**Jet-shaped foam quadcopter drone**

**Who and why**
- For beginners from eight years up, who fly in living rooms and calm, dry gardens.
- They want a drone that looks like a fighter jet, survives knocks and is soft where it hits people.

**Flight**
- Four rotors; holds height and place with the sticks released.
- Lift at 3.7 V: at least 1.5 times the flying weight, for a brisk climb and flips.
- Hover: 4.8 minutes (0.08 h) on a charge, at no more than 13.7 W from a 3.7 V supply.
- Works with our present 2.4 GHz handset to 50 m.

**Size and mass**
- Within 300 x 300 x 55 mm, to fit the shelf box.
- No more than 70 g ready to fly.

**Knocks and handling**
- A hard landing puts 10 N downward on any one rotor drive.
- A hard push puts 25 N on the power button.
- A child changes the battery without tools and cannot insert it the wrong way round. It charges outside the craft.
- Worn motors and propellers can be replaced without soldering or cutting the body.

**Safety**
- Electric toy safety to IEC 62115, including a blocked rotor.

**Volume and cost**
- 100,000 a year.
- Factory cost under 9 euros with battery, without handset and charger.

**Our factory**
- We mould plastic toys.
- The lightest foam that our presses make weighs 150 g/l, and it needs walls of about 3 mm to fill.
- The tooling budget doesn't allow moulds with side slides.

## Design

**Weight against lift**

The hardest requirement is lift of 1.5 times the weight. Four small direct drives should lift about 82 g at 3.7 V, which allows 82 / 1.5 = 55 g. I set a budget of 53 g.

The foam decides whether that holds. A solid body weighs 47 g at 150 g/l. With 39 g of everything else the craft would weigh 86 g, more than its lift. So the body is hollow, with walls of about 3 mm. It then weighs about 21 g and the craft 60 g. That is over budget, but it flies.

One propeller pulls only about 0.2 N, so the 10 N landing load sizes the structure.

**Four ducts in a delta**

The rotors could form an X or a plus. In an X of the same reach, the front ducts break through the delta's leading edge. Enlarging the jet to the full 300 mm leaves about 5 mm of foam there, but the skin's area grows by (300/265)² = 1.28, or 6 g.

A plus fits at 265 mm: one rotor behind the canopy, one before the tail and one in each wing, with about 10 mm between a wing duct and the leading edge. The centreline rotors stand 53.5 mm from the centre and the wing rotors 47.5 mm. The 42 mm propellers run in 48 to 50 mm ducts, at least 3 mm from the wall.

**Brushed motors, no gears**

Cost settles the motor. A brushless one needs a six-transistor bridge; a brushed one needs a single transistor. Gears would allow a larger, slower propeller, but add a gear pair and a bearing to each arm.

I choose 7 x 16 mm coreless motors with the propeller pressed on the 1 mm shaft. At 36,000 rpm a propeller should lift 22 g and take 0.95 mN m; the motor is rated at 1.0 and peaks at 1.3. Hover needs 60 / 4 = 15 g each, so about 0.95 x 15 / 22 = 0.65 mN m. The motor's own bearings take the thrust of about 0.2 N. Neighbouring rotors turn opposite ways, so the propellers come in two hands.

**A hollow jet**

The mould's core enters the body from below. It leaves a solid nose tip, a keel behind it, a spar under each wing, a sleeve round each duct and a boss round each clamping post. Two foam legs reach the floor behind the wing ducts. The canopy groove and the small rosettes of pips on the skin are formed by the mould.

**A frame that takes the landing**

Motors glued into the foam would save a frame, but couldn't be replaced without cutting. A polypropylene (PP) frame carries them instead, because it bends before it breaks. An ABS plate on the spine clamps the foam: four posts pass through and seat on the frame, so screw force can't crush the foam beyond its set 0.5 mm.

Each arm is a downward-open channel, 4.5 mm wide and 6.2 mm deep with 0.9 mm walls. Where the haunch at its root ends, 10 N x 18.4 mm / 15.2 mm³ gives 12 MPa. Two cross beams and a spine rib carry the bending over the tray's roof. Elsewhere I estimate up to 23 MPa outside sharp corners, against a yield of about 30, and a droop of about 4 mm. Both need testing.

Four crush ribs on 6.9 mm grip each 7 mm can, and a hooked cap holds it down.

**The battery leaves under the tail**

A battery door adds a piece, and with a screw it needs a tool. A welded module that slides out toward the tail needs neither. It measures 23 x 45 x 9 mm, without its finger ribs, and holds a 350 mAh cell. Its centre lies 11.5 mm behind the rotor centre, to balance the long nose.

This sets the rotor heights. At the wing motors' level the rear can would reach down to z = 5.6 mm, into the way of the module's top at 9.9 mm. The centreline motors therefore stand 6.9 mm higher, and the rear pod clears the module by 0.3 mm.

Two latches moulded into the belly cover drop into notches in the module and slip out over 45° ramps when it is pulled. A bevelled edge matches a wedge in the bay, so the module enters one way only.

**Board, leads and a blocked rotor**

One board hangs in the frame's tray. A barometer holds height and an optical-flow sensor looks down to hold place. The 31 mm aerial is a quarter wave at 2.4 GHz and stands free under the foam, away from copper.

The controller limits each motor to 2.5 A and stops all four after 0.3 s at that limit. Four at the limit draw 10 A, just under the cell's 10.5 A cut-off. The motor plugs carry 3 A and the battery connector 15 A.

Motor leads run inside the arms, pinched between two pads, to plugs on the board. The power button's load passes through the switch and board into a post under the frame's roof: 25 N on 2.9 mm² is 8.5 MPa.

**Moulds that open straight**

At 100,000 a year every plastic piece is injection moulded, and the foam is filled through a gate. Without slides, each hook, latch and rail must be reached along the opening direction. The cover's rails therefore lie over windows in the bay's floor, and the cap's hooks face outward. Frame, caps, propellers and cover are PP, which stands the bending of hooks and latches. The battery case and lid are ABS, which welds ultrasonically. The button is clear polycarbonate, so the status lamps show through. The barometer's foam pad is die cut, and the four-layer FR4 board is etched and reflow soldered. Motors, cell, connectors, switch and flow sensor are bought, as are twelve identical 1.4 x 5 mm screws.

**Assembly and service**

Motors go into the frame from above, then their caps. The foam and top plate follow, with four screws from below. Pad, board, motor plugs and belly cover then go in from below. The propellers are pressed on with each pod backed up, and the battery slides in last.

To change a motor, slide out the battery, which covers the rear screw, pull the propeller, remove the cover's four screws, unplug the leads, squeeze the cap's hooks and push the can up. The plug passes through the pod.

**Check against the brief**

- Size: met, 265 x 265 x 49 mm within 300 x 300 x 55 mm.
- Mass: met, about 60 g of the 70 g allowed; 7 g over my own budget.
- Lift of 1.5 times weight at 3.7 V: missed, 82 / 60 = 1.37. A full cell should give 96 / 60 = 1.6. This is the price of dense foam. Before release, the hollow body must be replaced by one in steam-moulded expanded polypropylene of 35 g/l, solid except where the frame's roof beams and the aerial need room, and bought in at a price that fits within the 9 euros. It weighs 47 x 35 / 150 = 11 g, the craft 11 + 39 = 50 g, and the ratio becomes 82 / 50 = 1.64, if the rotors' measured thrust bears out the 82 g. The model still has the hollow body of dense foam.
- Hover: narrowly missed on paper. 3.8 A x 3.7 V is 14.1 W against 13.7 W; 1.3 Wh x 0.85 / 14.1 W is 0.078 h against 0.08 h. The lighter body must bring the power down; its hover current is still to be worked out and measured.
- Holding height and place, and 50 m range: to be tested. The radio's protocol must first be matched to the present handset.
- 10 N on a drive: to be tested; sharp corners in the frame are the weak spots and must be given radii before the mould is cut.
- Surviving knocks, and soft where it hits people: to be tested. Nose and wing edges are foam, but the dense foam is harder than the one that must replace it.
- 25 N on the button: to be tested; the weak spots are the bought switch and the frame's 0.9 mm roof above the backing post. If the switch gives, the button needs a stop of its own on the frame; if the roof gives, it needs ribs beside the post.
- Battery: no tools and one way in, met. I estimate a pull of 20 to 30 N, which depends on friction and must be tried with children. Charging outside the craft: met, as the module comes out whole with its socket in its nose; the charger's plug must fit that.
- Replaceable motors and propellers: to be tested. Neither needs soldering or cutting, but I estimate about 50 N to pull off a new propeller, and the cap's hooks may have to take it.
- IEC 62115: to be tested, blocked rotor first.
- Volume: to be tested. The processes suit 100,000 a year, but cycle times and the number of cavities are still open.
- Foam limit: walls are mostly about 3 mm, but the wing's rim is under 2.8 mm and the canopy groove thins the skin to about 2.3 mm; filling there is to be tested. At 2.3 mm I expect our foam to fall short; the solid body has neither thin place.
- No side slides: met; the soft foam must spring off the 0.15 mm pips in the duct walls.
- Cost: not costed; a priced parts list must show whether it stays under 9 euros. Brushed motors, slide-free moulds and one screw size serve it.

design.py (build123d, millimetres) builds the pieces and their assembly, and ends with product, the parts list, where each made piece names the folder of its shop programs. Its other words: bodies: what moves as one, the first standing still; joins: how the copies of a body hold; joints: a tree, each at 0 in the pose drawn; after: joints that move first; holds_by: the pair that keeps a setting, or hand, or load; flexible: thin and springy; stops: copies that meet at the end of a range; followers: pushed along until they touch; cables: drawn only; order: each copy with the way it comes from, and how far; show: about six seconds of the product at work; set: formed after fitting; comes_out: pulls right out; limbs: a latch, tab or flap that bends as part of its piece; yearly: how many are made in a year; spec: the ratings, loads, sizes and flows of such a product; drives: what moves each axis; balances: it walks, flies, swims or balances; tolerances: datums, sizes and fits that matter, by piece. Part 1 of 2:

FILE: design.py
"""Jet-shaped foam quadcopter. The nose points to -y; the origin lies on the floor under the middle of the rotors."""
import functools
import math
from collections import namedtuple

from build123d import *


# ---- Rotors: a plus, with the pair on the centreline higher than the pair in the wings
# reach: centre to rotor; post: centre to the screw post; the rest are heights over the floor
Arm = namedtuple("Arm", "reach post root_top tip_top post_top motor_top pod_foot")
WING_ARM = Arm(47.5, 24.2, 18.3, 16.2, 23, 21.6, 2.8)
SPINE_ARM = Arm(53.5, 28.8, 22, 22.8, 26.3, 28.5, 10.2)  # the battery slides out under the rear pod
# name, arm, its direction from +x, duct diameter, where the blade stands
ROTORS = [("front", SPINE_ARM, 270, 50, 128), ("left", WING_ARM, 0, 49.5, 50), ("rear", SPINE_ARM, 90, 48, 24), ("right", WING_ARM, 180, 49.5, 54)]

# ---- Foam body
WING_TOP = 25
WING_T = 7
FOAM_PARTING = 22.5
FOAM_DRAFT = 2
DUCT_DRAFT = 1
WING_EDGE_R = (1.2, 1.8)  # upper and lower edge
CHIN = (-90, 1.7)  # from this y on, the underside rises toward the nose by this angle
# Half the plan from nose to tail: x, y, corner radius
PLAN = [(0, -165.5, 2.7), (26.5, -117.5, 30), (40, -62.5, 15), (133.5, 44.6, 3), (123.6, 56.2, 3), (79.6, 56, 3), (24, 102.9, 3), (0, 96.5, 30)]
# Sections of the back: y, height on the centreline, then (x, z) outward to where it sinks into the wing
BACK = [
    (-183, 23.7, (0.5, 23.7), (1, 23.7), (1.5, 23.6), (2, 23.6), (2.5, 23.5), (3, 23.4)),
    (-165, 24.2, (0.6, 24.2), (1.2, 24.1), (1.8, 24), (2.4, 23.8), (3, 23.6), (3.6, 23.4)),
    (-158, 28.8, (0.8, 28.6), (1.6, 28), (2.5, 27), (3.4, 25.9), (4.4, 24.7), (5.6, 23.4)),
    (-148, 34.7, (1.6, 34.1), (3.3, 32.8), (5.3, 30.6), (7.3, 28), (9.3, 25.3), (10.8, 23.4)),
    (-134, 41, (3, 40.3), (6, 38.6), (9.3, 35.8), (12.8, 31.6), (16.5, 26.3), (18.6, 23.4)),
    (-121, 46, (4, 45.4), (8, 43.8), (12.6, 40.5), (18, 34), (23.3, 26.5), (26, 23.4)),
    (-110, 48.5, (4, 47.9), (8, 46.2), (12.6, 42.5), (19, 34.7), (26, 27), (30.3, 23.4)),
    (-97, 49.2, (4, 48.5), (8, 46.7), (12.5, 43), (19.5, 34.5), (27.5, 27.3), (34, 23.4)),
    (-87, 47.8, (4, 47), (8, 44.9), (13, 40.4), (20, 32.8), (29, 27), (37, 23.4)),
    (-77, 44, (4.5, 42.6), (9, 40.1), (14, 36.5), (20, 31.7), (30, 27), (39.5, 23.4)),
    (-64, 39, (6, 38), (12, 36), (18, 33.3), (23.5, 30.7), (33, 27), (43.5, 23.4)),
    (-48, 36.3, (7, 36), (14, 35.3), (24, 34), (33, 31), (42, 26.8), (51.5, 23.4)),
    (-32, 35.6, (7, 35.4), (14, 34.6), (26, 36.6), (37, 34.8), (47, 28.8), (57, 23.4)),
    (-20, 35.8, (7, 35.5), (14, 33.7), (29, 39), (40, 35.8), (50, 29.2), (60, 23.4)),
    (0, 35.8, (7, 35.5), (14, 33.7), (27, 39.8), (41, 37.5), (53, 30), (64, 23.4)),
    (24, 35.8, (7, 35.5), (14, 33.8), (27, 40), (43, 37), (54, 31.3), (66.5, 23.4)),
    (45, 35, (7, 34.8), (14, 34.8), (26, 39.8), (42, 38.3), (53, 32), (67.5, 23.4)),
    (62, 34, (7, 34), (14, 35), (26, 39), (39, 39), (50, 32.7), (66, 23.4)),
    (76, 33.5, (7, 33.8), (14, 35), (24, 37), (39, 36), (54, 28.9), (64, 23.4)),
    (102, 31.5, (7, 31.8), (14, 32.3), (22, 32.1), (36, 31), (48, 28), (60, 23.4)),
]
# The saw-toothed step in which the back ends, from the wing to the centreline: x, y, corner radius
STEP = [(75, -180, 2), (75, 58.1, 2), (54.3, 75.6, 1.5), (50, 57.5, 2.5), (39.5, 65, 3), (32, 60.5, 2.5), (17.3, 99.4, 2), (0, 95, 30)]
TROUGH_FLOOR = 28.5
TROUGH = [(60, 5, 24), (104, 13.3, 16)]  # y, half width at its floor and 12 higher
CANOPY = [(0, -134.5, 1.5), (13, -122.5, 2), (13, -96.5, 2), (0, -85, 3)]
CANOPY_GROOVE = (1.4, 0.7)  # wide, deep
# Belly, on which the ducts end: y, half width inside the wing and at the bottom, height of the bottom
BELLY = [(-90, 28.4, 17.8, 12), (-70, 33.5, 24, 11), (22, 34, 25.3, 11), (52, 30, 14, 11.5), (78, 23, 3, 12.5), (86, 14, 2.4, 16.2)]
BELLY_ROOT = 21
LEG_Y = 39.5
LEG_TOP = (36, 45.5, 4, 13.9)  # height, x and half axes inside the hump
LEG_ROOT = (45.5, 3.6, 13.5)  # x, half axes
LEG_TOE = (46.2, 2.6, 4)
STEAM_MARKS_WING = [(74, 38), (79, 31), (88, 30), (88, 19), (83, 9), (84, -2), (83, 49), (95, 35), (105, 50), (35, 80), (46, 77)]
STEAM_MARKS_BACK = [(58, 31), (46, 46), (37, 32), (27, -26), (30, -67), (28, -85), (4, -145), (7, -99)]
STEAM_MARKS_DUCT = {"front": (3, 67, 113, 177), "left": (66, 125), "rear": (56, 124), "right": (55, 114)}  # in the ducts' walls: directions from +x
STEAM_DUCT_Z = 24.6
STEAM_PIP = (0.7, 0.15, 1.5)  # radius of its dome, high, pitch
WING_NOTCH_W = 21  # where a wing arm leaves the pocket
POST_NOTCH_TOP = 26.6  # over each arm's post
# Solid, this body weighs 11 g in steam-moulded EPP of 35 g/l, but 47 g in gate-filled foam of 150 g/l, and then the craft can't fly. It is cored from below
# and ribbed; a 3 mm wall of the dense foam is about as stiff as the 7 mm wing of EPP
FOAM_WALL = 3
NOSE_SOLID = -142  # ahead of this y the nose is a solid bumper, and a keel runs from it to the front duct
SPAR = ((58, 23), (128, 48))  # under each wing, from its duct to its tip
FOAM_BOSS_D = 11.2  # round the top plate's posts
FOAM_GAP = 0.3
FOAM_SQUEEZE = 0.5  # of the four bosses, between frame and top plate

# ---- All injection mouldings
WALL = 0.9  # PP: frame and motor caps
SHELL = 0.9  # PP: belly cover
PACK_WALL, PACK_SKIN = 1.1, 1.05  # ABS: the battery module's sides; its floor and lid
DRAFT = 0.6
INSIDE_R = 0.3
SCREW_D, SCREW_HEAD = 1.4, (2.7, 1.16)
PILOT_D, PILOT_DEEP = 1.1, 5
CLEAR_D = 1.6
SCREW_L = 5

# ---- Top plate
PLATE_L, PLATE_W, PLATE_T, PLATE_R = 52, 28.5, 1, 3
PLATE_CROWN = (7, 36.2)  # half width, height
PLATE_FLANGE = (10.5, 34)  # where it begins, height
PLATE_SLOT = (12, 35, 2.5)
CLAMP_PITCH = (22.5, 44.5)
CLAMP_POST_D = 4.2
CLAMP_CORE_D = 2.4

# ---- Frame
TRAY_W, TRAY_L, TRAY_R = 30, 50, 2.5
SEAM = 11
ROOF = 22
ROOF_WINDOW = (5.2, 12, 2)
ROOF_WINDOW_PITCH = (12.4, 23)
PEG_D = 2.6  # takes the sprue
CROSS_RIB = [(23.6, 18), (19.3, 21.2), (15.8, SPINE_ARM.post_top)]  # x, z: the side walls of the wing arms' roots run on over the roof as two beams
SPINE_RIB_TOP = 25.5  # one more ties the front post to the rear one
RIB_T = 0.8
POST_WEB = 4.2  # from each post's axis inward, braces its lower end
DOWEL_D = 2  # locates the board and holds the battery connector in its pocket
BACKING_D = 2  # backs the board behind the switch
ROOT_W = 7.6
POST_D, POST_CORE_D = 3.4, 1.6
ARM_W, ARM_H = 4.5, 6.2
ARM_RIB = (2.6, 0.4)
HAUNCH = (2.5, 1.8)  # under each arm where it leaves its root: long, deep
ROOF_GUSSET = (4.6, 2.6)  # behind each side wall of the front and rear roots
LEAD_GRIP_AT = 8  # from the post to the two pads that pinch the leads
LEAD_PINCH = 0.1  # how far each pad presses into its lead's insulation
CHEEK = 7.2  # from the motor's axis to where the arm's lower edge drops beside the pod
POD_D = 8.9
POD_BORE = 6.9  # between the crush ribs that grip the 7 mm can
POD_RIB_W = 0.5
POD_SEAT_D = 5.8  # the motor's plug passes through
SLIT_W, SLIT_H = 1.3, 7.5
CAP_GRIP = 4.7  # how far the cap comes down over the can
CAP_BORE = 7.2
EAR_OUT, EAR_H = 6, 2.2  # from the motor's axis, high
LUG_OUT, LUG_W, LUG_H = 6.9, 4.2, 4.2
HOOK_W, HOOK_T = 2.2, 0.9  # under each ear, through the lug
HOOK_BARB = (0.5, 1.3)  # deep, long
HOOK_PLAY = 0.2
CLAW_W, CLAW_RISE = 3.4, 0.4

# ---- Propeller
PROP_D = 42
HUB_D, HUB_H = 4.2, 5.8
HUB_LIFT = 1.6  # over the motor can
HUB_BORE = 0.95  # press fit on the 1 mm shaft
HUB_BORE_BAND = 0.03  # each way
HUB_GRIP = 2.1  # length of that fit, behind a long lead-in
HUB_DIMPLE = (2, 0.9, 0.3)  # round the gate in its crown: across, across the gate, deep
BLADE_Z = 2.9
# Blade sections: radius, chord, thickness, pitch angle; the thickness is the least that PP fills
BLADE = [(1, 3.2, 1.2, 32), (3, 4.8, 1.1, 30), (6, 6.7, 1, 26), (9, 7.8, 0.95, 22), (12, 8, 0.9, 19), (15, 7.5, 0.85, 16), (18, 6.3, 0.85, 14), (19.8, 5.2, 0.8, 13), (20.7, 3.7, 0.75, 13), (PROP_D / 2, 2, 0.65, 13)]
CAMBER_R = 16  # of every section's mean line: 6% camber at the widest chord
# The aerofoil from its round nose to its tail, 0.25 thick: share of the chord, share of the thickness
AEROFOIL = [(0, 0), (0.02, 0.42), (0.08, 0.74), (0.2, 0.95), (0.35, 1), (0.55, 0.98), (0.75, 0.9), (0.9, 0.66), (1, 0.3)]

# ---- Coreless motor 7 x 16
MOTOR_D, MOTOR_L = 7, 16
SHAFT_D, SHAFT_OUT = 1, 5
MOTOR_NOSE_D = 2.5
MOTOR_RECESS = 0.4
LEAD_D = 0.7  # AWG 28
LEAD_BEND = 3 * LEAD_D

# ---- Flight board
BOARD_W, BOARD_FRONT, BOARD_REAR, BOARD_R = 27, -23.7, 20.7, 1.5
BOARD_T, BOARD_Z = 0.8, 17.2
BOARD_SCREWS = [(x, y) for y in (-12, 17) for x in (10.9, -10.9)]
BOARD_BOSS_D, BOARD_BOSS_TOP = 3.2, 22.8
DOWEL_HOLE = 2.1
SOCKET_MOUTH = {"front": 22, "left": 11.4, "rear": 19.2, "right": 11.4}  # from the centre to the side where the leads leave
SOCKET = (4.5, 4.2, 1.4)  # Molex Pico-EZmate 78171-0002: deep, wide, high; it is plugged from the tray's open side
SOCKET_WALL = 0.4
PLUG_H = 1.55  # Molex Pico-EZmate 78172-0002, over the board
PLUG_TIGHT = 0.03  # its friction lock
PLUG_PITCH = 1.2
SWITCH_AT = (8.2, -20.2)
SWITCH = (4.2, 3.2, 1.8)  # C&K PTS810
SWITCH_H, SWITCH_TRAVEL = 2.5, 0.25  # it closes after 0.15
SWITCH_KEY = (3, 2.2)  # oval: long, wide
FLOW_AT = (-8.8, -19.9)  # its 42 degree view passes the bay's nose
FLOW = (6, 6, 2)
FLOW_LENS = (4.4, 6)  # diameter, height over the board
BAROMETER_AT = (0, 16.6)
PAD_W, PAD_T, PAD_R = 5, 3, 0.8
PAD_SQUEEZE, FENCE_H = 0.2, 1.5  # a fence under the roof grips the pad by so much a side
AERIAL_AT = (11.6, 11.5)
AERIAL_D, AERIAL_L, AERIAL_HOLE = 0.3, 31, 0.5  # a quarter wave at 2.4 GHz
AERIAL_NOTCH = (15, 2.2, 1)  # in the rim of the tray's left wall: y, wide, high
AERIAL_WAY = (50, 6.5, 15)  # out between the left and the rear duct: direction from +x, level length, rise after it
SUPPLY_HOLES = [(-4.7, 12.8), (-8.2, 12.8)]  # plus, minus
SUPPLY_HOLE_D = 1.3
SUPPLY_LEAD_D = 1.5  # AWG 22, silicone

# ---- Battery module
CELL = (20, 36.5, 6)  # 602035 with its protection board; the case leaves it 0.4 at each side, and 0.9 above for tape and swelling
CELL_BOARD = 4.5
PACK_W, PACK_NOSE, PACK_TAIL, PACK_R = 23, -11, 34, 1.6
PACK_TRAVEL = 72  # until it is clear of the rear pod
PACK_TOP = 9.9
PACK_RIM = PACK_TOP - PACK_SKIN  # where case and lid meet, over the floor
PACK_LEAD_IN = 0.5
PACK_KEY = 1.7  # one lower edge is bevelled, so that it enters the bay one way only
WELD_RIDGE = (0.4, 0.3)  # the lid's energy director: wide, high
NOTCH = (-9, -5.8, 1.2)  # from y, to y, deep
CELL_ROOM_FRONT = NOTCH[1] + PACK_WALL
JACK = (9, 5, 5)  # the socket in its nose
JACK_EAR = 1
JACK_FUNNEL = (0.55, 1)  # at the mouth of each slot: wide a side, deep
BLADE_PITCH = 5
CONTACT = (0.8, 4, 2.4)  # thick, long inside the socket, high
PACK_FLOOR = SHELL + PACK_SKIN  # the module lies on the bay's floor
CONTACT_Z = PACK_FLOOR + JACK[2] / 2
CONNECTOR_T, CONNECTOR_TOP = 3.2, 7.5
CONNECTOR_PLAY = 0.05  # in its pocket, a side
CONNECTOR_Y = PACK_NOSE - SHELL - 2 * CONNECTOR_PLAY - CONNECTOR_T / 2
GRIP_RIBS = (28.4, 30, 31.6)

# ---- Belly cover
COVER_Z = SEAM - SHELL
BAY_GAP = 0.2
BAY_HALF = PACK_W / 2 + BAY_GAP
BAY_REAR = 19.5
RAIL_X, RAIL_END = (6.5, 9.7), 8.5  # two rails, each over a window in the bay's floor, hold the module's nose down and guide it onto the blades
RAIL_LEAD_IN = (1.5, 0.5)  # long, high
BLADE_SLOT_W = BLADE_PITCH + CONTACT[0] + 0.6
BRACE = (14, 20)  # the flange runs out from this y to this x, round the latches' windows, to the wing arms' posts
CUP_D, CUP_BORE, CUP_TOP = 5.6, 3.2, 12.7
FOOT_D, FOOT_Z = 6.4, 6.5
LATCH_ROOT, LATCH_TIP, LATCH_T = 3.5, NOTCH[0], 1.6  # one on each side
LATCH_LOW, LATCH_TOP = SHELL, 9.8  # it stands clear of the floor on which the craft lands
LATCH_BARB = 1.1  # deep
LATCH_RAMPS = (1.1, 0.3, 1.7)  # lengths of its holding ramp (45 degrees), crest and lead-in (33 degrees)
LATCH_OPEN = 5.2
BUTTON_D, BUTTON_COLLAR, BUTTON_OUT = 3, 4.6, 1.2
BUTTON_SLEEVE_TOP = 12.7
BUTTON_PLAY = 0.5  # more than frame, cover, button and switch can stray together
WINDOW_D = 5.2

BOTTOM = (Align.CENTER, Align.CENTER, Align.MIN)
TOP = (Align.CENTER, Align.CENTER, Align.MAX)


def lean(height, angle=DRAFT):
    """How far a drafted wall moves in over its height."""
    return height * math.tan(math.radians(angle))


def polar(angle, r, across=0.0, z=0.0):
    c, s = math.cos(math.radians(angle)), math.sin(math.radians(angle))
    return round(r * c - across * s, 3), round(r * s + across * c, 3), round(z, 3)


def pin(d, wide_at, narrow_at, at=(0, 0), angle=DRAFT):
    """A drafted upright pin, d across at the height wide_at."""
    height = abs(narrow_at - wide_at)
    return Solid.make_cone(d / 2, d / 2 - lean(height, angle), height, Plane((*at, wide_at), z_dir=(0, 0, narrow_at - wide_at)))


def block(x0, x1, y0, y1, wide_at, narrow_at, r=0.0, angle=DRAFT, end_r=0.0):
    """A drafted upright block with corner radius r, at its full size at the height wide_at; end_r rounds its narrow end."""
    with BuildPart() as drafted:
        with BuildSketch(Plane(((x0 + x1) / 2, (y0 + y1) / 2, wide_at), x_dir=(1, 0, 0), z_dir=(0, 0, narrow_at - wide_at))):
            RectangleRounded(x1 - x0, y1 - y0, r) if r else Rectangle(x1 - x0, y1 - y0)
        extrude(amount=abs(narrow_at - wide_at), taper=angle)
        if end_r:
            fillet(drafted.edges().group_by(Axis.Z)[-1 if narrow_at > wide_at else 0], end_r)
    return drafted.part


# ======== Foam body


def fair(xs, zs, x):
    """The value at x of a smooth curve through the points that never overshoots them."""
    rates = [(d - c) / (b - a) for a, b, c, d in zip(xs, xs[1:], zs, zs[1:])]
    slopes = [rates[0], *(2 * p * q / (p + q) if p * q > 0 else 0 for p, q in zip(rates, rates[1:])), rates[-1]]
    k = max(0, min(sum(v <= x for v in xs) - 1, len(xs) - 2))
    h = xs[k + 1] - xs[k]
    t = (x - xs[k]) / h
    return (1 + 2 * t) * (1 - t) ** 2 * zs[k] + t * (1 - t) ** 2 * h * slopes[k] + t * t * (3 - 2 * t) * zs[k + 1] + t * t * (t - 1) * h * slopes[k + 1]


def symmetric(half, z=0.0):
    """A face at height z from half an outline (x, y, corner radius), mirrored about the centreline."""
    corners = [*half, *((-x, y, r) for x, y, r in reversed(half) if x)]
    with BuildSketch() as outline:
        Polygon(*((x, y) for x, y, _ in corners), align=None)
        for x, y, r in corners:
            fillet(outline.vertices().sort_by_distance((x, y, 0))[0], r)
    return Pos(0, 0, z) * outline.face()


def inset(half, by, z):
    """The same outline, drawn in by a wall's thickness."""
    with BuildSketch() as outline:
        add(symmetric(half))
        offset(amount=-by)
    return Pos(0, 0, z) * outline.face()


def back_section(y):
    """Half the back's section at y, as lists of x and z."""
    ys = [row[0] for row in BACK]
    rows = [[0, row[1], *(v for point in row[2:] for v in point)] for row in BACK]
    flat = [fair(ys, column, y) for column in zip(*rows)]
    return flat[0::2], flat[1::2]


def back_height(x, y):
    xs, zs = back_section(y)
    return fair([-xs[1], *xs], [zs[1], *zs], abs(x))


def back_inside(x, y, wall):
    """The height of a face that lies the wall's thickness under the back."""
    across = (back_height(x + 2, y) - back_height(x - 2, y)) / 4
    along = (back_height(x, y + 2) - back_height(x, y - 2)) / 4
    return back_height(x, y) - wall * math.hypot(1, across, along)


@functools.cache
def back(wall=0):
    """Nose, spine and both humps as one loft; with a wall, the room under them."""
    first, last, sections = BACK[0][0], BACK[-1][0], []
    for k in range(49):
        y = first + (last - first) * k / 48
        half = back_section(y)[0][-1]
        points = [Vector(half * i / 14, y, back_inside(half * i / 14, y, wall)) for i in range(-14, 15)]
        rim = [points[-1], *(Vector(x, y, SEAM) for x in (half + 1, -half - 1) if wall), points[0]]
        sections.append(Wire([Edge.make_spline(points, parameters=list(range(29))), *(Edge.make_line(a, b) for a, b in zip(rim, rim[1:]))]))
    return Solid.make_loft(sections)


def trapezoid(y, low, high):
    """An upright section across the craft; low and high are (half width, z)."""
    return Face(Wire.make_polygon([(-low[0], y, low[1]), (low[0], y, low[1]), (high[0], y, high[1]), (-high[0], y, high[1])]))


def under_saddle(drop=0.0):
    """All that lies under the top plate's upper face, lowered by drop."""
    side = [PLATE_CROWN, PLATE_FLANGE, (PLATE_W, PLATE_FLANGE[1])]
    with BuildPart() as room:
        with BuildSketch(Plane.XZ) as section:
            Polygon((PLATE_W, 0), *((x, z - drop) for x, z in reversed(side)), *((-x, z - drop) for x, z in side), (-PLATE_W, 0), align=None)
            fillet([v for v in section.vertices() if abs(v.X) < PLATE_W - 1], 2.5)
        extrude(amount=PLATE_L, both=True)
    return room.part


def duct(d):
    """A duct, narrowest at the parting."""
    with BuildPart() as bore:
        with BuildSketch(Plane.XZ):
            Polygon((0, 5), (d / 2 + lean(FOAM_PARTING - 5, DUCT_DRAFT), 5), (d / 2, FOAM_PARTING), (d / 2 + lean(55 - FOAM_PARTING, DUCT_DRAFT), 55), (0, 55), align=None)
        revolve(axis=Axis.Z)
    return bore.part


def foam_pocket():
    """The room under the foam for the frame, its arm roots, posts and screw bosses."""
    ceiling, low = ROOF - FOAM_SQUEEZE, SEAM - 1
    gap = FOAM_GAP + lean(ceiling - low, DUCT_DRAFT)
    with BuildPart() as pocket:
        for x, y, r in ((TRAY_W / 2 + gap, TRAY_L / 2 + gap - 0.2, TRAY_R), (ROOT_W / 2 + gap, SPINE_ARM.post + 5, 1), (WING_ARM.post + 5, WING_NOTCH_W / 2, 1)):
            add(block(-x, x, -y, y, low, ceiling, r, DUCT_DRAFT))
        for _, arm, angle, _, _ in ROTORS:
            add(pin(POST_D + 4 * FOAM_GAP, ceiling - 1, POST_NOTCH_TOP, polar(angle, arm.post)[:2], FOAM_DRAFT))
        add(block(-RIB_T / 2 - 2 * FOAM_GAP, RIB_T / 2 + 2 * FOAM_GAP, -SPINE_ARM.post, SPINE_ARM.post, ceiling - 1, SPINE_RIB_TOP + FOAM_GAP, angle=FOAM_DRAFT))
        with Locations(*BOARD_SCREWS):
            add(pin(BOARD_BOSS_D + 2 * FOAM_GAP, ceiling - 1, BOARD_BOSS_TOP + FOAM_GAP, angle=FOAM_DRAFT))
    return pocket.part


def foam_hollow(wall):
    """What the core takes out from below. It leaves the skin, the rim, the nose's tip and keel, the spars, a sleeve round each duct, the notches' cheeks and a boss round each post."""
    top = 50
    half = wall / 2 + lean(top - 5)
    with BuildPart() as under_humps:
        add(back(wall))
        extrude(inset(STEP, wall, SEAM + 1), amount=top - SEAM, dir=(0, 0, 1), taper=DUCT_DRAFT, mode=Mode.INTERSECT)
        loft([trapezoid(y, (low + wall, TROUGH_FLOOR - wall), (high + wall + 2, TROUGH_FLOOR + 13)) for y, low, high in TROUGH], ruled=True, mode=Mode.SUBTRACT)
    with BuildPart() as seat:
        x, y = PLATE_W / 2 + wall, PLATE_L / 2 + wall
        add(block(-x, x, -y, y, top, WING_TOP, PLATE_R))
        add(under_saddle(PLATE_T + wall), mode=Mode.SUBTRACT)
    with BuildPart() as hollow:
        with Locations((0, 0, WING_TOP - wall)):
            Box(300, 400, WING_TOP - wall - 5, align=TOP)
        add(under_humps.part)
        extrude(inset(PLAN, wall - 0.5, 4), amount=top - 4, dir=(0, 0, 1), taper=DUCT_DRAFT, mode=Mode.INTERSECT)
        add(seat.part, mode=Mode.SUBTRACT)
        add([pin(d + 2 * (wall + lean(FOAM_PARTING - SEAM, DUCT_DRAFT) + lean(top - SEAM)), top, 0, polar(angle, arm.reach)[:2]) for _, arm, angle, d, _ in ROTORS], mode=Mode.SUBTRACT)
        with GridLocations(0, WING_NOTCH_W + FOAM_WALL - 0.2, 1, 2):  # cheeks of the wing arms' notches
            for side in (1, -1):
                add(block(*sorted((side * (TRAY_W / 2 + 2 + (FOAM_WALL - wall) / 2), side * (WING_ARM.post + 2))), -half, half, top, 4), mode=Mode.SUBTRACT)
        with GridLocations(*CLAMP_PITCH, 2, 2):
            add(pin(FOAM_BOSS_D - FOAM_WALL + wall, top, ROOF - FOAM_SQUEEZE - 1, angle=DUCT_DRAFT), mode=Mode.SUBTRACT)
        add(block(-PLATE_W, PLATE_W, BACK[0][0], NOSE_SOLID - (FOAM_WALL - wall) / 2, top, 0), mode=Mode.SUBTRACT)
        add(block(-half, half, NOSE_SOLID - 5, -SPINE_ARM.reach, top, 0), mode=Mode.SUBTRACT)
        (x0, y0), (x1, y1) = SPAR
        for side in (1, -1):
            with Locations(Location((side * x0, y0, 0), math.degrees(math.atan2(y1 - y0, side * (x1 - x0))))):
                add(block(0, math.dist(*SPAR), -half, half, top, 0), mode=Mode.SUBTRACT)
    return hollow.part


def steam_marks():
    radius, high, pitch = STEAM_PIP
    places = [Plane((side * x, y, WING_TOP)) for x, y in STEAM_MARKS_WING for side in (1, -1)]
    skin = back().faces().sort_by(SortBy.AREA)[-1]
    for x, y in STEAM_MARKS_BACK:
        for side in (1, -1):
            point, normal = skin.find_intersection_points(Axis((side * x, y, 0), (0, 0, 1)))[0]
            places.append(Plane(point, z_dir=normal if normal.Z > 0 else -normal))
    for name, arm, angle, d, _ in ROTORS:
        wall = d / 2 + lean(STEAM_DUCT_Z - FOAM_PARTING, DUCT_DRAFT)
        places += [Plane(Vector(polar(angle, arm.reach)) + polar(way, wall, 0, STEAM_DUCT_Z), z_dir=polar(way, -1)) for way in STEAM_MARKS_DUCT[name]]
    pip = Pos(0, 0, high - radius) * Rot(90, 0, 0) * Solid.make_sphere(radius)
    spots = [(0, 0, 0), *(polar(60 * k, pitch) for k in range(6))]
    return [place * (Pos(*spot) * pip) for place in places for spot in spots]


@functools.cache
def make_foam_body():
    under, plan = WING_TOP - WING_T, symmetric(PLAN, FOAM_PARTING)
    with BuildPart() as wing:
        extrude(plan, amount=WING_TOP - FOAM_PARTING, dir=(0, 0, 1), taper=FOAM_DRAFT)
        extrude(-plan, amount=FOAM_PARTING - under, dir=(0, 0, -1), taper=FOAM_DRAFT)
        with Locations(Location((0, CHIN[0], under), (-CHIN[1], 0, 0))):
            Box(100, 90, 10, align=(Align.CENTER, Align.MAX, Align.MAX), mode=Mode.SUBTRACT)
        fillet(wing.faces().sort_by(Axis.Z)[-1].edges(), WING_EDGE_R[0])
        undersides = [f for f in wing.faces() if f.normal_at().Z < -0.99]
        fillet([e for f in undersides for e in f.edges() if not (abs(e.center().X) < 1 and abs(e.center().Y - CHIN[0]) < 1)], WING_EDGE_R[1])
    with BuildPart() as humps:
        add(back())
        extrude(plan, amount=30, dir=(0, 0, 1), taper=FOAM_DRAFT, mode=Mode.INTERSECT)
        extrude(symmetric(STEP, FOAM_PARTING), amount=30, dir=(0, 0, 1), taper=FOAM_DRAFT, mode=Mode.INTERSECT)
        loft([trapezoid(y, (low, TROUGH_FLOOR), (high, TROUGH_FLOOR + 12)) for y, low, high in TROUGH], ruled=True, mode=Mode.SUBTRACT)
    with BuildPart() as groove:
        with BuildSketch(Plane.XY.offset(WING_TOP + 5)):
            add(symmetric(CANOPY))
            offset(amount=CANOPY_GROOVE[0] / 2)
            add(offset(symmetric(CANOPY), -CANOPY_GROOVE[0] / 2, mode=Mode.PRIVATE), mode=Mode.SUBTRACT)
        extrude(amount=25)
        add(Pos(0, 0, -CANOPY_GROOVE[1]) * back(), mode=Mode.SUBTRACT)
    with BuildPart() as seat:
        x, y = PLATE_W / 2 + 2 * FOAM_GAP, PLATE_L / 2 + 2 * FOAM_GAP
        add(block(-x, x, -y, y, PLATE_CROWN[1] + 4, PLATE_FLANGE[1] - 2, PLATE_R + FOAM_GAP, FOAM_DRAFT))
        add(under_saddle(PLATE_T), mode=Mode.SUBTRACT)
        with GridLocations(*CLAMP_PITCH, 2, 2):
            add(pin(CLAMP_POST_D + 2 * FOAM_GAP, PLATE_CROWN[1], ROOF - 1, angle=DUCT_DRAFT))
    with BuildPart() as leg:
        for z, (x, *half_axes) in ((LEG_TOP[0], LEG_TOP[1:]), (under, LEG_ROOT), (0, LEG_TOE)):
            with BuildSketch(Plane.XY.offset(z)):
                with Locations((x, LEG_Y)):
                    Ellipse(*half_axes)
        loft(ruled=True)
        fillet(leg.faces().sort_by(Axis.Z)[0].edges(), 1)
        mirror(about=Plane.YZ)
    with BuildPart() as body:
        add([wing.part, humps.part])
        loft([trapezoid(y, (low, z), (high, BELLY_ROOT)) for y, high, low, z in BELLY], ruled=True)
        add(foam_hollow(FOAM_WALL) - leg.part, mode=Mode.SUBTRACT)
        add(leg.part & Solid.make_box(200, 100, under + 1, Plane((-100, 0, 0))))
        add([Rot(0, 0, angle) * Pos(arm.reach, 0, 0) * Rot(0, 0, 45) * duct(d) for _, arm, angle, d, _ in ROTORS], mode=Mode.SUBTRACT)
        add([groove.part, seat.part, foam_pocket()], mode=Mode.SUBTRACT)
        add(steam_marks())
    return body.part


def make_top_plate():
    with BuildPart() as plate:
        with BuildSketch(Plane.XY.offset(ROOF)):
            RectangleRounded(PLATE_W, PLATE_L, PLATE_R)
            RectangleRounded(*PLATE_SLOT, mode=Mode.SUBTRACT)
        extrude(amount=20)
        add(under_saddle(PLATE_T), mode=Mode.SUBTRACT)
        with GridLocations(*CLAMP_PITCH, 2, 2):  # posts through the foam
            add(pin(CLAMP_POST_D, PLATE_CROWN[1], ROOF))
        chamfer(plate.edges().group_by(Axis.Z)[0], 0.4)
        add(under_saddle(), mode=Mode.INTERSECT)
        with GridLocations(*CLAMP_PITCH, 2, 2):
            add(pin(CLAMP_CORE_D, PLATE_CROWN[1], ROOF + PILOT_DEEP), mode=Mode.SUBTRACT)
            with Locations((0, 0, ROOF)):
                Cylinder(PILOT_D / 2, PILOT_DEEP + 1, align=BOTTOM, mode=Mode.SUBTRACT)
    return plate.part


# ======== Frame and drives


def pod_levels(arm):
    """Heights of a pod's foot, motor seat, lug underside and rim."""
    seat, rim = arm.motor_top - MOTOR_L, arm.motor_top - CAP_GRIP
    return arm.pod_foot, seat, rim - LUG_H, rim


def arm_top(arm, r):
    """Height of an arm's top at the distance r from the centre."""
    return arm.root_top + (arm.tip_top - arm.root_top) * (r - arm.post) / (arm.reach - POD_D / 2 - arm.post)


def arm_underside(arm):
    """The lower edge of an arm along +x as (r, z): out of its root, parallel to its top, then down beside the pod."""
    knee, root = arm.reach - CHEEK, arm.post + ROOT_W / 2
    haunch = [(root - 0.8, max(arm_top(arm, root) - ARM_H - HAUNCH[1], SEAM)), (root + HAUNCH[0], arm_top(arm, root + HAUNCH[0]) - ARM_H)]
    return [*haunch, (knee - 2.6, arm_top(arm, knee - 2.6) - ARM_H), (knee, arm_top(arm, knee) - ARM_H - 2), (knee + 0.2, arm.pod_foot)]


def under_arm_top(arm, rise):
    """All that lies under an arm's top face, raised by rise."""
    with BuildPart() as under:
        with BuildSketch(Plane.XZ):
            Polygon((arm.post, 0), (arm.reach, 0), (arm.reach, arm_top(arm, arm.reach) + rise), (arm.post, arm.root_top + rise), align=None)
        extrude(amount=ROOT_W, both=True)
    return under.part


def root_room(arm):
    half = ROOT_W / 2 - WALL
    return block(TRAY_W / 2 - 4, arm.post + half, -half, half, SEAM, arm.root_top - WALL, half - 0.3)


@functools.cache
def frame_arm(arm):
    """One arm along +x, from its root block to its pod."""
    foot, seat, lug, rim = pod_levels(arm)
    end = arm.reach - POD_BORE / 2
    with BuildPart() as beam:
        add(block(arm.post + 1, end, -ARM_W / 2, ARM_W / 2, foot, arm.motor_top))
        with BuildSketch(Plane.XZ):
            edge = arm_underside(arm)
            Polygon(*edge, (arm.reach, foot), (arm.reach, arm_top(arm, arm.reach)), (edge[0][0], arm_top(arm, edge[0][0])), align=None)
        extrude(amount=ARM_W, both=True, mode=Mode.INTERSECT)
    with BuildPart() as rib:
        add(block(arm.post + ROOT_W / 2 + 0.3, arm.reach - POD_D / 2 - 0.5, -ARM_RIB[0] / 2, ARM_RIB[0] / 2, min(arm.root_top, arm.tip_top) - 1, rim + 4))
        add(under_arm_top(arm, ARM_RIB[1]), mode=Mode.INTERSECT)
        add(under_arm_top(arm, -0.3), mode=Mode.SUBTRACT)
    with BuildPart() as channel:  # for the motor's leads
        add(block(arm.post + 2, arm.reach - POD_D / 2 + 0.1, WALL - ARM_W / 2, ARM_W / 2 - WALL, foot, rim + 1))
        add(under_arm_top(arm, -WALL), mode=Mode.INTERSECT)
        grip = arm.post + LEAD_GRIP_AT
        with GridLocations(0, 2 * (LEAD_D - LEAD_PINCH) + 2, 1, 2):
            add(block(grip - 0.5, grip + 0.5, -1, 1, arm_top(arm, grip), foot), mode=Mode.SUBTRACT)
    with BuildPart() as limb:
        root = TRAY_W / 2 if arm is WING_ARM else TRAY_L / 2
        add(block(root - 4, arm.post + ROOT_W / 2, -ROOT_W / 2, ROOT_W / 2, SEAM, arm.root_top, ROOT_W / 2 - 0.3))
        add(block(root - 5, root - WALL / 2, -ROOT_W, ROOT_W, SEAM, ROOF + 1), mode=Mode.SUBTRACT)
        add([beam.part, rib.part])
        with Locations((arm.reach, 0)):
            add([pin(POD_D, lug, rim), pin(POD_D, lug, foot)])
            add(block(-LUG_W / 2, LUG_W / 2, -LUG_OUT, LUG_OUT, lug, rim, 1.1))
        add([channel.part, root_room(arm)], mode=Mode.SUBTRACT)
        with Locations((arm.reach, 0, seat)):
            Cone(POD_BORE / 2 - 0.1, POD_SEAT_D / 2, seat - foot, align=TOP, mode=Mode.SUBTRACT)
        add(pod_bore(arm), mode=Mode.SUBTRACT)
        with Locations((arm.reach, 0, 0)), PolarLocations(0, 2):
            add(block(-HOOK_W / 2 - 0.2, HOOK_W / 2 + 0.2, POD_D / 2 - 0.05, EAR_OUT + 0.1, rim, lug), mode=Mode.SUBTRACT)
        add(pod_slits(arm), mode=Mode.SUBTRACT)
    return limb.part


def pod_bore(arm):
    """Drafted, with a lead-in and four straight crush ribs that grip the can."""
    _, seat, _, rim = pod_levels(arm)
    with BuildPart() as bore:
        with Locations((arm.reach, 0, seat)):
            add(pin(POD_BORE + 0.4, rim - seat, 0))
            with PolarLocations(0, 2, 45, 180):
                add(block(-POD_D / 2, POD_D / 2, -POD_RIB_W / 2, POD_RIB_W / 2, 0, rim - seat), mode=Mode.SUBTRACT)
            Cylinder(POD_BORE / 2, rim - seat, align=BOTTOM)
        with Locations((arm.reach, 0, rim)):
            Cone(POD_BORE / 2, POD_BORE / 2 + 0.28, 0.8, align=TOP)
    return bore.part


def pod_slits(arm):
    """Three slits that let the pod spring, and a wider one toward the centre for the leads."""
    (foot, seat, _, _), half, lead = pod_levels(arm), SLIT_W / 2, ARM_W / 2 - WALL
    with BuildPart() as slits:
        add(block(arm.reach - half, arm.reach + half, -POD_D / 2 - 1, POD_D / 2 + 1, foot, foot + SLIT_H))
        add(block(arm.reach, arm.reach + POD_D / 2 + 1, -half, half, foot, foot + SLIT_H))
        add(block(arm.reach - POD_D / 2 - 1, arm.reach, -lead, lead, foot, seat + 2))
    return slits.part


def tray_room():
    x, y = TRAY_W / 2 - WALL, TRAY_L / 2 - WALL
    return block(-x, x, -y, y, SEAM, ROOF - WALL, TRAY_R - WALL, end_r=INSIDE_R)


def roof_ribs():
    """They carry each arm's bending across the tray."""
    foot, top = CROSS_RIB[0][1], CROSS_RIB[-1][1]
    with BuildPart() as beams:
        with BuildSketch(Plane.XZ):
            half = [(TRAY_W / 2 - WALL / 2, ROOF - WALL / 2), (TRAY_W / 2 - WALL / 2, foot), *CROSS_RIB]
            Polygon(*half, *((-x, z) for x, z in reversed(half)), align=None)
        extrude(amount=ROOT_W, both=True)
        with GridLocations(0, ROOT_W - WALL - 2 * lean(foot - SEAM) - 0.1, 1, 2):
            add(block(-TRAY_W, TRAY_W, -WALL / 2, WALL / 2, foot - 1, top + 1), mode=Mode.INTERSECT)
    with BuildPart() as gussets:
        with BuildSketch(Plane.YZ):
            (long, deep), y, z = ROOF_GUSSET, TRAY_L / 2 - WALL, ROOF - WALL
            Polygon((y - long - 1, z + 0.4), (y + 0.3, z - deep), (y + 0.3, z + 0.4), align=None)
        extrude(amount=ROOT_W, both=True)
        with GridLocations(ROOT_W - WALL + 0.1, 0, 2, 1):
            add(block(-RIB_T / 2, RIB_T / 2, 0, TRAY_L, ROOF, z - deep - 1), mode=Mode.INTERSECT)
        mirror(about=Plane.XZ)
    with BuildPart() as ribs:
        add([beams.part, gussets.part, block(-RIB_T / 2, RIB_T / 2, 1 - SPINE_ARM.post, SPINE_ARM.post - 1, ROOF - WALL / 2, SPINE_RIB_TOP)])
    return ribs.part


def post_web(arm):
    """Between the two leads, from the post's lower end up to the root's top."""
    top = arm.root_top - WALL / 2
    with BuildPart() as web:
        with BuildSketch(Plane.XZ):
            Polygon((arm.post - 1, CUP_TOP + 0.3), (arm.post - POST_D / 2, CUP_TOP + 0.3), (arm.post - POST_WEB, top - 2), (arm.post - POST_WEB - 0.1, top), (arm.post - 1, top), align=None)
        extrude(amount=WALL, both=True)
        add(block(0, arm.post, -RIB_T / 2, RIB_T / 2, top, CUP_TOP), mode=Mode.INTERSECT)
    return web.part


@functools.cache
def make_frame():
    with BuildPart() as frame:
        add(block(-TRAY_W / 2, TRAY_W / 2, -TRAY_L / 2, TRAY_L / 2, SEAM, ROOF, TRAY_R))
        add(tray_room(), mode=Mode.SUBTRACT)
        add(roof_ribs())
        for _, arm, angle, _, _ in ROTORS:
            add(Rot(0, 0, angle) * root_room(arm), mode=Mode.SUBTRACT)
            add([Rot(0, 0, angle) * frame_arm(arm), Rot(0, 0, angle) * post_web(arm)])
            with Locations(polar(angle, arm.post)):  # the post takes a screw of the belly cover
                add([pin(POST_D, arm.root_top - WALL / 2, arm.post_top), pin(POST_D, arm.root_top - WALL / 2, CUP_TOP)])
                add(pin(POST_CORE_D + lean(20), arm.post_top, CUP_TOP + PILOT_DEEP), mode=Mode.SUBTRACT)
                add(pin(PILOT_D + lean(PILOT_DEEP), CUP_TOP, CUP_TOP + PILOT_DEEP + 1), mode=Mode.SUBTRACT)
        add([pin(PEG_D, ROOF, CROSS_RIB[-1][1]), pin(BACKING_D, ROOF - WALL, BOARD_Z + BOARD_T, SWITCH_AT)])
        add(pin(DOWEL_D + 2 * lean(ROOF - WALL - BOARD_Z - BOARD_T), ROOF - WALL, CONNECTOR_TOP + 2 * CONNECTOR_PLAY, (0, CONNECTOR_Y)))
        chamfer(frame.edges().filter_by(GeomType.CIRCLE).sort_by_distance((0, CONNECTOR_Y, CONNECTOR_TOP))[0], 0.3)
        with Locations(BAROMETER_AT):
            inner = PAD_W / 2 - PAD_SQUEEZE
            add(block(-inner - RIB_T, inner + RIB_T, -inner - RIB_T, inner + RIB_T, ROOF - WALL, ROOF - WALL - FENCE_H, PAD_R + RIB_T))
            add(block(-inner, inner, -inner, inner, ROOF - WALL - FENCE_H - 0.1, ROOF - WALL, PAD_R - PAD_SQUEEZE, 2), mode=Mode.SUBTRACT)
        y, wide, high = AERIAL_NOTCH
        add(block(TRAY_W / 2 - 2, TRAY_W / 2 + 1, y - wide / 2, y + wide / 2, SEAM, SEAM + high, angle=5), mode=Mode.SUBTRACT)
        with Locations(*BOARD_SCREWS):
            add([pin(BOARD_BOSS_D, ROOF - WALL, BOARD_Z + BOARD_T), pin(BOARD_BOSS_D, ROOF, BOARD_BOSS_TOP)])
            add(pin(PILOT_D + lean(PILOT_DEEP), BOARD_Z + BOARD_T, BOARD_BOSS_TOP), mode=Mode.SUBTRACT)
        with BuildSketch(Plane.XY.offset(ROOF)):
            with GridLocations(*CLAMP_PITCH, 2, 2):
                Circle(CLEAR_D / 2)
            with GridLocations(*ROOF_WINDOW_PITCH, 2, 2):
                RectangleRounded(*ROOF_WINDOW)
        extrude(amount=BOARD_Z + BOARD_T - ROOF, mode=Mode.SUBTRACT)
    return frame.part


def make_motor_cap():
    """Its origin lies on the pod's rim. Two hooks snap under the pod's lugs; squeezing them frees the motor."""
    top, catch = CAP_GRIP + WALL, -LUG_H - HOOK_PLAY
    deep, long = HOOK_BARB
    with BuildPart() as claws:
        with PolarLocations(0, 2, 45, 180):
            add(block(-POD_D / 2 - 0.2, POD_D / 2 + 0.2, -CLAW_W / 2, CLAW_W / 2, 0, top + CLAW_RISE, 0.9))
        fillet(claws.faces().sort_by(Axis.Z)[-1].outer_wire().edges(), 0.7)
    with BuildPart() as hook:
        with BuildSketch(Plane.YZ):
            inner, outer = EAR_OUT - HOOK_T - lean(LUG_H), EAR_OUT - lean(LUG_H)
            Polygon((inner - lean(LUG_H), 0), (inner, catch - long), (EAR_OUT - 0.3, catch - long), (EAR_OUT + deep, catch - 0.2), (EAR_OUT + deep, catch), (EAR_OUT, catch), (outer, 0), align=None)
        extrude(amount=HOOK_W, both=True)
        add(block(-HOOK_W / 2, HOOK_W / 2, 0, LUG_OUT, 0, catch - long), mode=Mode.INTERSECT)
    with BuildPart() as cap:
        add(pin(POD_D, 0, top))
        fillet(cap.edges().sort_by(Axis.Z)[-1], 0.6)
        add([claws.part, block(-LUG_W / 2 + 0.3, LUG_W / 2 - 0.3, -outer, outer, 0, EAR_H, 0.6, end_r=0.4)])
        with PolarLocations(0, 2):
            add(hook.part)
        Cylinder(CAP_BORE / 2, CAP_GRIP, align=BOTTOM, mode=Mode.SUBTRACT)
        fillet([e for e in cap.edges() if abs(e.center().Z - CAP_GRIP) < 0.01 and abs(e.length - math.pi * CAP_BORE) < 0.01], INSIDE_R)
        Cone(CAP_BORE / 2 + 0.15, CAP_BORE / 2, 0.5, align=BOTTOM, mode=Mode.SUBTRACT)
        Cylinder(MOTOR_NOSE_D / 2 + 0.25, top + 1, align=BOTTOM, mode=Mode.SUBTRACT)
        with Locations((0, 0, top)):  # room under the hub
            Cylinder(HUB_D / 2 + 0.4, CLAW_RISE, align=BOTTOM, mode=Mode.SUBTRACT)
    return cap.part


def mean_line(along, pitch):
    """The point (y, z) of a clockwise blade's mean line that lies so far behind the middle of the chord."""
    y, z, _ = polar(-pitch, along, -along ** 2 / (2 * CAMBER_R))
    return y, BLADE_Z + z


def make_propeller_a():
    """Turns clockwise seen from above."""
    with BuildPart() as blade:
        for r, chord, thick, pitch in BLADE:
            stations = [((share - 0.5) * chord, full * thick / 2) for share, full in AEROFOIL]
            line = [(*mean_line(along, pitch), half / math.cos(math.radians(pitch) + along / CAMBER_R)) for along, half in stations]
            outline = [(y, z + half) for y, z, half in line[::-1]] + [(y, z - half) for y, z, half in line[1:]]
            with BuildSketch(Plane.YZ.offset(r)):
                with BuildLine():
                    add(Edge.make_spline([Vector(point) for point in outline], parameters=list(range(len(outline)))))
                    Line(outline[-1], outline[0])
                make_face()
        loft()
    deep, (dimple, gate, sunk) = SHAFT_OUT - HUB_LIFT, HUB_DIMPLE
    with BuildPart() as prop:
        with BuildSketch(Plane.XZ) as hub:
            Polygon((HUB_BORE / 2 + 0.3, 0), (HUB_D / 2 - lean(BLADE_Z), 0), (HUB_D / 2, BLADE_Z), (HUB_D / 2 - lean(HUB_H - BLADE_Z), HUB_H), (0, HUB_H),
                    (0, deep), (HUB_BORE / 2, deep), (HUB_BORE / 2, deep - HUB_GRIP), align=None)
            fillet(hub.vertices().sort_by_distance((HUB_D, HUB_H, 0))[0], 1.3)
            Polygon((gate / 2, HUB_H), (gate / 2 + 0.1, HUB_H - sunk), (dimple / 2 - 0.2, HUB_H - sunk), (dimple / 2, HUB_H), align=None, mode=Mode.SUBTRACT)
        revolve(axis=Axis.Z)
        with PolarLocations(0, 2):
            add(blade.part)
    return prop.part


def make_propeller_b():
    """Turns anticlockwise."""
    with BuildPart() as prop:
        add(mirror(make_propeller_a(), Plane.XZ, mode=Mode.PRIVATE))
    return prop.part


def make_motor_can():
    with BuildPart() as can:
        Cylinder(MOTOR_D / 2, MOTOR_L, align=TOP)
        fillet(can.edges().group_by(Axis.Z)[-1], 0.4)
        Cylinder(MOTOR_NOSE_D / 2, 0.5, align=BOTTOM)
        with Locations((0, 0, -MOTOR_L)):  # the brush plug lies inside the rim
            Cylinder(MOTOR_D / 2 - 0.5, MOTOR_RECESS, align=BOTTOM, mode=Mode.SUBTRACT)
        with Locations((0, 0, 0.5)):
            Cylinder(SHAFT_D / 2 + 0.03, MOTOR_L - 1.5, align=TOP, mode=Mode.SUBTRACT)
    return can.part


def make_motor_shaft():
    with BuildPart() as shaft:
        with Locations((0, 0, SHAFT_OUT)):
            Cylinder(SHAFT_D / 2, SHAFT_OUT + MOTOR_L - 3, align=TOP)
        chamfer(shaft.edges().group_by(Axis.Z)[-1], 0.1)
    return shaft.part


# ======== Electrics


def make_flight_board():
    with BuildPart() as board:
        with BuildSketch():
            with Locations((0, (BOARD_FRONT + BOARD_REAR) / 2)):
                RectangleRounded(BOARD_W, BOARD_REAR - BOARD_FRONT, BOARD_R)
            with Locations(*BOARD_SCREWS):
                Circle(CLEAR_D / 2, mode=Mode.SUBTRACT)
            with Locations((0, CONNECTOR_Y)):
                Circle(DOWEL_HOLE / 2, mode=Mode.SUBTRACT)
            with Locations(*SUPPLY_HOLES):
                Circle(SUPPLY_HOLE_D / 2, mode=Mode.SUBTRACT)
            with Locations(AERIAL_AT):
                Circle(AERIAL_HOLE / 2, mode=Mode.SUBTRACT)
        extrude(amount=BOARD_T)
    return board.part


def make_aerial():
    """It leaves the board square to its planes, passes the tray's rim and stands free under the foam, away from all copper."""
    (_, level, rise), drop = AERIAL_WAY, BOARD_Z - SEAM - AERIAL_NOTCH[2] / 2
    out, up, _ = polar(rise, AERIAL_L - drop - level)
    with BuildPart() as aerial:
        with BuildLine(Plane.XZ):
            FilletPolyline((0, BOARD_T + 0.3), (0, -drop), (level, -drop), (level + out, up - drop), radius=1.5)
        with BuildSketch(Plane.XY.offset(BOARD_T + 0.3)):
            Circle(AERIAL_D / 2)
        sweep()
    return aerial.part


def plug_outline(tight=0.0):
    """A motor plug's plan, keyed by a notch between its leads. Plug and socket have their origin on the board where the leads leave toward +x."""
    with BuildSketch() as outline:
        with Locations((-SOCKET[0] / 2, 0)):
            Rectangle(SOCKET[0] - 2 * SOCKET_WALL - tight, SOCKET[1] - 2 * SOCKET_WALL - tight)
        with Locations((-SOCKET_WALL, 0)):
            Rectangle(1, 0.3 + tight, mode=Mode.SUBTRACT)
    return Pos(0, 0, -SOCKET_WALL) * outline.face()


def make_motor_socket():
    with BuildPart() as socket:
        Box(*SOCKET, align=(Align.MAX, Align.CENTER, Align.MAX))
        extrude(plug_outline(PLUG_TIGHT), amount=SOCKET[2], dir=(0, 0, -1), mode=Mode.SUBTRACT)
        with Locations((0, 0, -SOCKET_WALL)), GridLocations(0, PLUG_PITCH, 1, 2):  # notches for the leads
            Box(2 * SOCKET_WALL + 0.2, LEAD_D + 0.1, SOCKET[2], align=TOP, mode=Mode.SUBTRACT)
        with Locations((-SOCKET[0], 0)), GridLocations(0, PLUG_PITCH, 1, 2):  # solder tails
            Box(0.5, 0.3, 0.15, align=TOP)
    return socket.part

def make_motor_plug():
    with BuildPart() as plug:
        extrude(plug_outline(), amount=PLUG_H - SOCKET_WALL, dir=(0, 0, -1))
        chamfer(plug.edges().group_by(Axis.Z)[-1].filter_by(lambda e: e.length > 3), 0.2)
    return plug.part


def make_switch_body():
    with BuildPart() as body:
        Box(*SWITCH, align=TOP)
        with BuildSketch(Plane.XY.offset(-SWITCH[2])):
            SlotOverall(*(size + 0.06 for size in SWITCH_KEY))
        extrude(amount=0.6 + SWITCH_TRAVEL, mode=Mode.SUBTRACT)
    return body.part


def make_switch_key():
    with BuildPart() as key:
        with BuildSketch(Plane.XY.offset(-SWITCH_H)):
            SlotOverall(*SWITCH_KEY)
        extrude(amount=SWITCH_H - SWITCH[2] + 0.6)
    return key.part


def make_flow_sensor():
    with BuildPart() as sensor:
        Box(*FLOW, align=TOP)
        Cylinder(FLOW_LENS[0] / 2, FLOW_LENS[1], align=TOP)
        with Locations((0, 0, -FLOW_LENS[1])):  # the lens lies in a hood
            Cone(1.6, 0.8, 0.7, align=BOTTOM, mode=Mode.SUBTRACT)
    return sensor.part


def make_barometer_pad():
    """Dry open-cell foam without adhesive. The frame holds it, and the barometer's lid presses 0.85 into it, so the vent breathes through its cells."""
    with BuildPart() as pad:
        with BuildSketch():
            RectangleRounded(PAD_W, PAD_W, PAD_R)
        extrude(amount=PAD_T)
    return pad.part


def make_battery_connector():
    """It stands in a pocket of the belly cover and hangs on the board only by its two leads."""
    thick, long, high = CONTACT
    with BuildPart() as blade:
        with Locations((0, CONNECTOR_Y, CONTACT_Z)):
            Box(thick, PACK_NOSE + long - CONNECTOR_Y, high, align=(Align.CENTER, Align.MIN, Align.CENTER))
        chamfer(blade.edges().filter_by(Axis.X).group_by(Axis.Y)[-1], 0.7)
        with BuildSketch():  # its tip is pointed from the sides too
            tip = PACK_NOSE + long
            Polygon((-thick, CONNECTOR_Y), (thick, CONNECTOR_Y), (thick, tip - 1.4), (0.1, tip), (-0.1, tip), (-thick, tip - 1.4), align=None)
        extrude(amount=CONNECTOR_TOP, mode=Mode.INTERSECT)
    with BuildPart() as connector:
        with Locations((0, CONNECTOR_Y, CONNECTOR_TOP)):
            Box(JACK[0], CONNECTOR_T, CONNECTOR_TOP - SHELL, align=TOP)
        chamfer(connector.edges().group_by(Axis.Z)[0], 0.6)
        with GridLocations(BLADE_PITCH, 0, 2, 1):
            add(blade.part)
    return connector.part


# ======== Battery module


def pack_outline(z):
    """The module's plan, with a notch for a latch on each side of its nose."""
    with BuildSketch() as outline:
        with Locations((0, (PACK_NOSE + PACK_TAIL) / 2)):
            RectangleRounded(PACK_W, PACK_TAIL - PACK_NOSE, PACK_R)
        with Locations((0, (NOTCH[0] + NOTCH[1]) / 2)), GridLocations(PACK_W, 0, 2, 1):
            Rectangle(2 * NOTCH[2], NOTCH[1] - NOTCH[0], mode=Mode.SUBTRACT)
    return Pos(0, 0, z) * outline.face()


def key_wedge(x, z, size, y0, y1):
    """Fills the lower corner (x, z) on the right-hand side, from y0 to y1."""
    with BuildPart() as wedge:
        with BuildSketch(Plane.XZ.offset(-y1)):
            Polygon((x - 0.3, z - 0.3), (x + size + 0.3, z - 0.3), (x - 0.3, z + size + 0.3), align=None)
        extrude(amount=y1 - y0)
    return wedge.part


def make_battery_case():
    inner, ear = PACK_W / 2 - PACK_WALL, PACK_NOSE + PACK_WALL + JACK_EAR + 0.15
    with BuildPart() as room:
        add(block(-inner, inner, CELL_ROOM_FRONT, PACK_TAIL - PACK_WALL, PACK_RIM, PACK_FLOOR, 0.6, end_r=INSIDE_R))
        add(key_wedge(-inner, PACK_FLOOR, PACK_KEY - 0.7, PACK_NOSE, PACK_TAIL), mode=Mode.SUBTRACT)
        add(block(NOTCH[2] - inner, inner - NOTCH[2], PACK_NOSE + PACK_WALL, CELL_ROOM_FRONT + 2, PACK_RIM, PACK_FLOOR, 0.6, end_r=INSIDE_R))
    with BuildPart() as case:
        extrude(-pack_outline(PACK_RIM), amount=PACK_RIM - SHELL, dir=(0, 0, -1), taper=DRAFT)
        with Locations(*((side * (PACK_W / 2 - 0.05), y) for side in (1, -1) for y in GRIP_RIBS)):
            add(pin(1.2, PACK_RIM, SHELL))
        add(key_wedge(-PACK_W / 2 - 1, SHELL, PACK_KEY + 1, PACK_NOSE - 1, PACK_TAIL + 1), mode=Mode.SUBTRACT)
        with Locations(Location((0, PACK_NOSE, SHELL), (45, 0, 0))):
            Box(PACK_W, PACK_LEAD_IN * math.sqrt(2), PACK_LEAD_IN * math.sqrt(2), mode=Mode.SUBTRACT)
        add(room.part, mode=Mode.SUBTRACT)
        with GridLocations(JACK[0] + 2.2, 0, 2, 1):  # the ears of socket and lid lie between the front wall and two ribs
            add(block(-0.9, 0.9, ear, ear + PACK_WALL + 0.1, PACK_FLOOR, PACK_RIM - 0.3))
        add(block(-JACK[0] / 2 - 0.15, JACK[0] / 2 + 0.15, PACK_NOSE - 1, PACK_NOSE + PACK_WALL + 0.5, PACK_RIM, PACK_FLOOR), mode=Mode.SUBTRACT)
        add(block(-JACK[0] / 2 - 0.15, JACK[0] / 2 + 0.15, PACK_TAIL - PACK_WALL - 1, PACK_TAIL + 1, PACK_RIM, PACK_RIM - 1.5), mode=Mode.SUBTRACT)
    return case.part


def weld_ridge(inside):
    """A V-shaped ridge under the lid, so far inside the module's outline."""
    (wide, high), x, corner = WELD_RIDGE, PACK_W / 2 - inside, 0.6
    nose, neck, step, tail = PACK_NOSE + inside, x - NOTCH[2], NOTCH[1] + inside, PACK_TAIL - inside
    way = [(JACK[0] / 2 + 2.4, nose), (neck - corner, nose), (neck, nose + corner), (neck, step), (x - corner, step), (x, step + corner), (x, tail - corner), (x - corner, tail), (JACK[0] / 2 + 0.4, tail)]
    with BuildPart() as ridge:
        for (x0, y0), (x1, y1) in zip(way, way[1:]):
            with BuildSketch(Plane((x0, y0, PACK_RIM), x_dir=(y1 - y0, x0 - x1, 0), z_dir=(x1 - x0, y1 - y0, 0))):
                Polygon((-wide / 2, 0), (wide / 2, 0), (0, high), align=None)
            extrude(amount=math.hypot(x1 - x0, y1 - y0))
        mirror(about=Plane.YZ)
    return ridge.part


def make_battery_lid(welded=True):
    """It is moulded with an energy director along the middle of the case's rim; welded, that has flowed into a bead inside the rim.
    Nothing else reaches down over the cell: two tongues in the end walls and two ears locate it, and the front ones hold the socket down."""
    with BuildPart() as lid:
        extrude(pack_outline(PACK_RIM), amount=PACK_SKIN)
        with Locations(Location((0, PACK_NOSE, PACK_TOP), (45, 0, 0))):
            Box(PACK_W, PACK_LEAD_IN * math.sqrt(2), PACK_LEAD_IN * math.sqrt(2), mode=Mode.SUBTRACT)
        add(block(-JACK[0] / 2, JACK[0] / 2, PACK_NOSE, PACK_NOSE + PACK_WALL, PACK_RIM, PACK_FLOOR + JACK[2]))
        add(block(-JACK[0] / 2, JACK[0] / 2, PACK_TAIL - PACK_WALL, PACK_TAIL, PACK_RIM, PACK_RIM - 1.4))
        with GridLocations(JACK[0] + 2.2, 0, 2, 1):
            add(block(-0.9, 0.9, PACK_NOSE + PACK_WALL + 0.1, PACK_NOSE + PACK_WALL + 0.1 + JACK_EAR, PACK_RIM, PACK_FLOOR + JACK[2]))
        add(weld_ridge(PACK_WALL + WELD_RIDGE[0] / 2 + 0.05 if welded else PACK_WALL / 2))
    return lid.part


def make_battery_socket():
    """Each slot has a funnel all round; the sprung forks behind it give 0.3 to each side."""
    (thick, long, high), (flare, deep) = CONTACT, JACK_FUNNEL
    with BuildPart() as slot:
        for y, more in ((0, 2 * flare), (deep, 0), (long + 0.4, 0)):
            with BuildSketch(Plane.XZ.offset(-PACK_NOSE - y)):
                with Locations((0, CONTACT_Z)):
                    Rectangle(thick + more, high + 0.8 + more)
        loft(ruled=True)
    with BuildPart() as socket:
        with Locations((0, PACK_NOSE, PACK_FLOOR)):
            Box(*JACK, align=(Align.CENTER, Align.MIN, Align.MIN))
        with Locations((0, PACK_NOSE + PACK_WALL + 0.1, PACK_FLOOR)):
            Box(JACK[0] + 3, JACK_EAR, JACK[2], align=(Align.CENTER, Align.MIN, Align.MIN))
        with GridLocations(BLADE_PITCH, 0, 2, 1):
            add(slot.part, mode=Mode.SUBTRACT)
    return socket.part


def make_cell():
    """Its origin lies under the middle of the end with the protection board."""
    wide, long, thick = CELL
    with BuildPart() as cell:
        with Locations((0, CELL_BOARD)):
            Box(wide, long - CELL_BOARD, thick, align=(Align.CENTER, Align.MIN, Align.MIN))
        fillet(cell.edges().filter_by(Axis.Y), 0.3 * thick)
        with Locations((0, 0, thick / 2)):
            Box(wide - 1.5, CELL_BOARD, 3.6, align=(Align.CENTER, Align.MIN, Align.CENTER))
    return cell.part


# ======== Belly cover


def bay_room():
    return block(-BAY_HALF - lean(SEAM), BAY_HALF + lean(SEAM), PACK_NOSE - lean(SEAM), BAY_REAR + 1, SEAM, SHELL, 0.6, end_r=BAY_GAP)


def latch_windows():
    """They free the latches from the bay's walls and floor, and from the flange above them."""
    return [block(*sorted((side * (BAY_HALF - LATCH_BARB - 0.9), side * (BAY_HALF + LATCH_T + 0.4))), LATCH_TIP - 1.1, LATCH_ROOT, SEAM, 0, 1) for side in (1, -1)]


def rail_windows():
    return [block(*sorted((side * (RAIL_X[0] - 0.4), side * (BAY_HALF + 2 * lean(SEAM)))), PACK_NOSE - 2 * lean(SEAM), RAIL_END + 0.4, 0, COVER_Z, 0.3) for side in (1, -1)]


def connector_pocket(wall=0.0):
    """Ahead of the bay's front wall; with a wall, its outside."""
    x, y = (size / 2 + CONNECTOR_PLAY + lean(SEAM - SHELL) + wall for size in (JACK[0], CONNECTOR_T))
    return block(-x, x, CONNECTOR_Y - y, CONNECTOR_Y + y, SEAM, SHELL - wall, wall + 0.1)
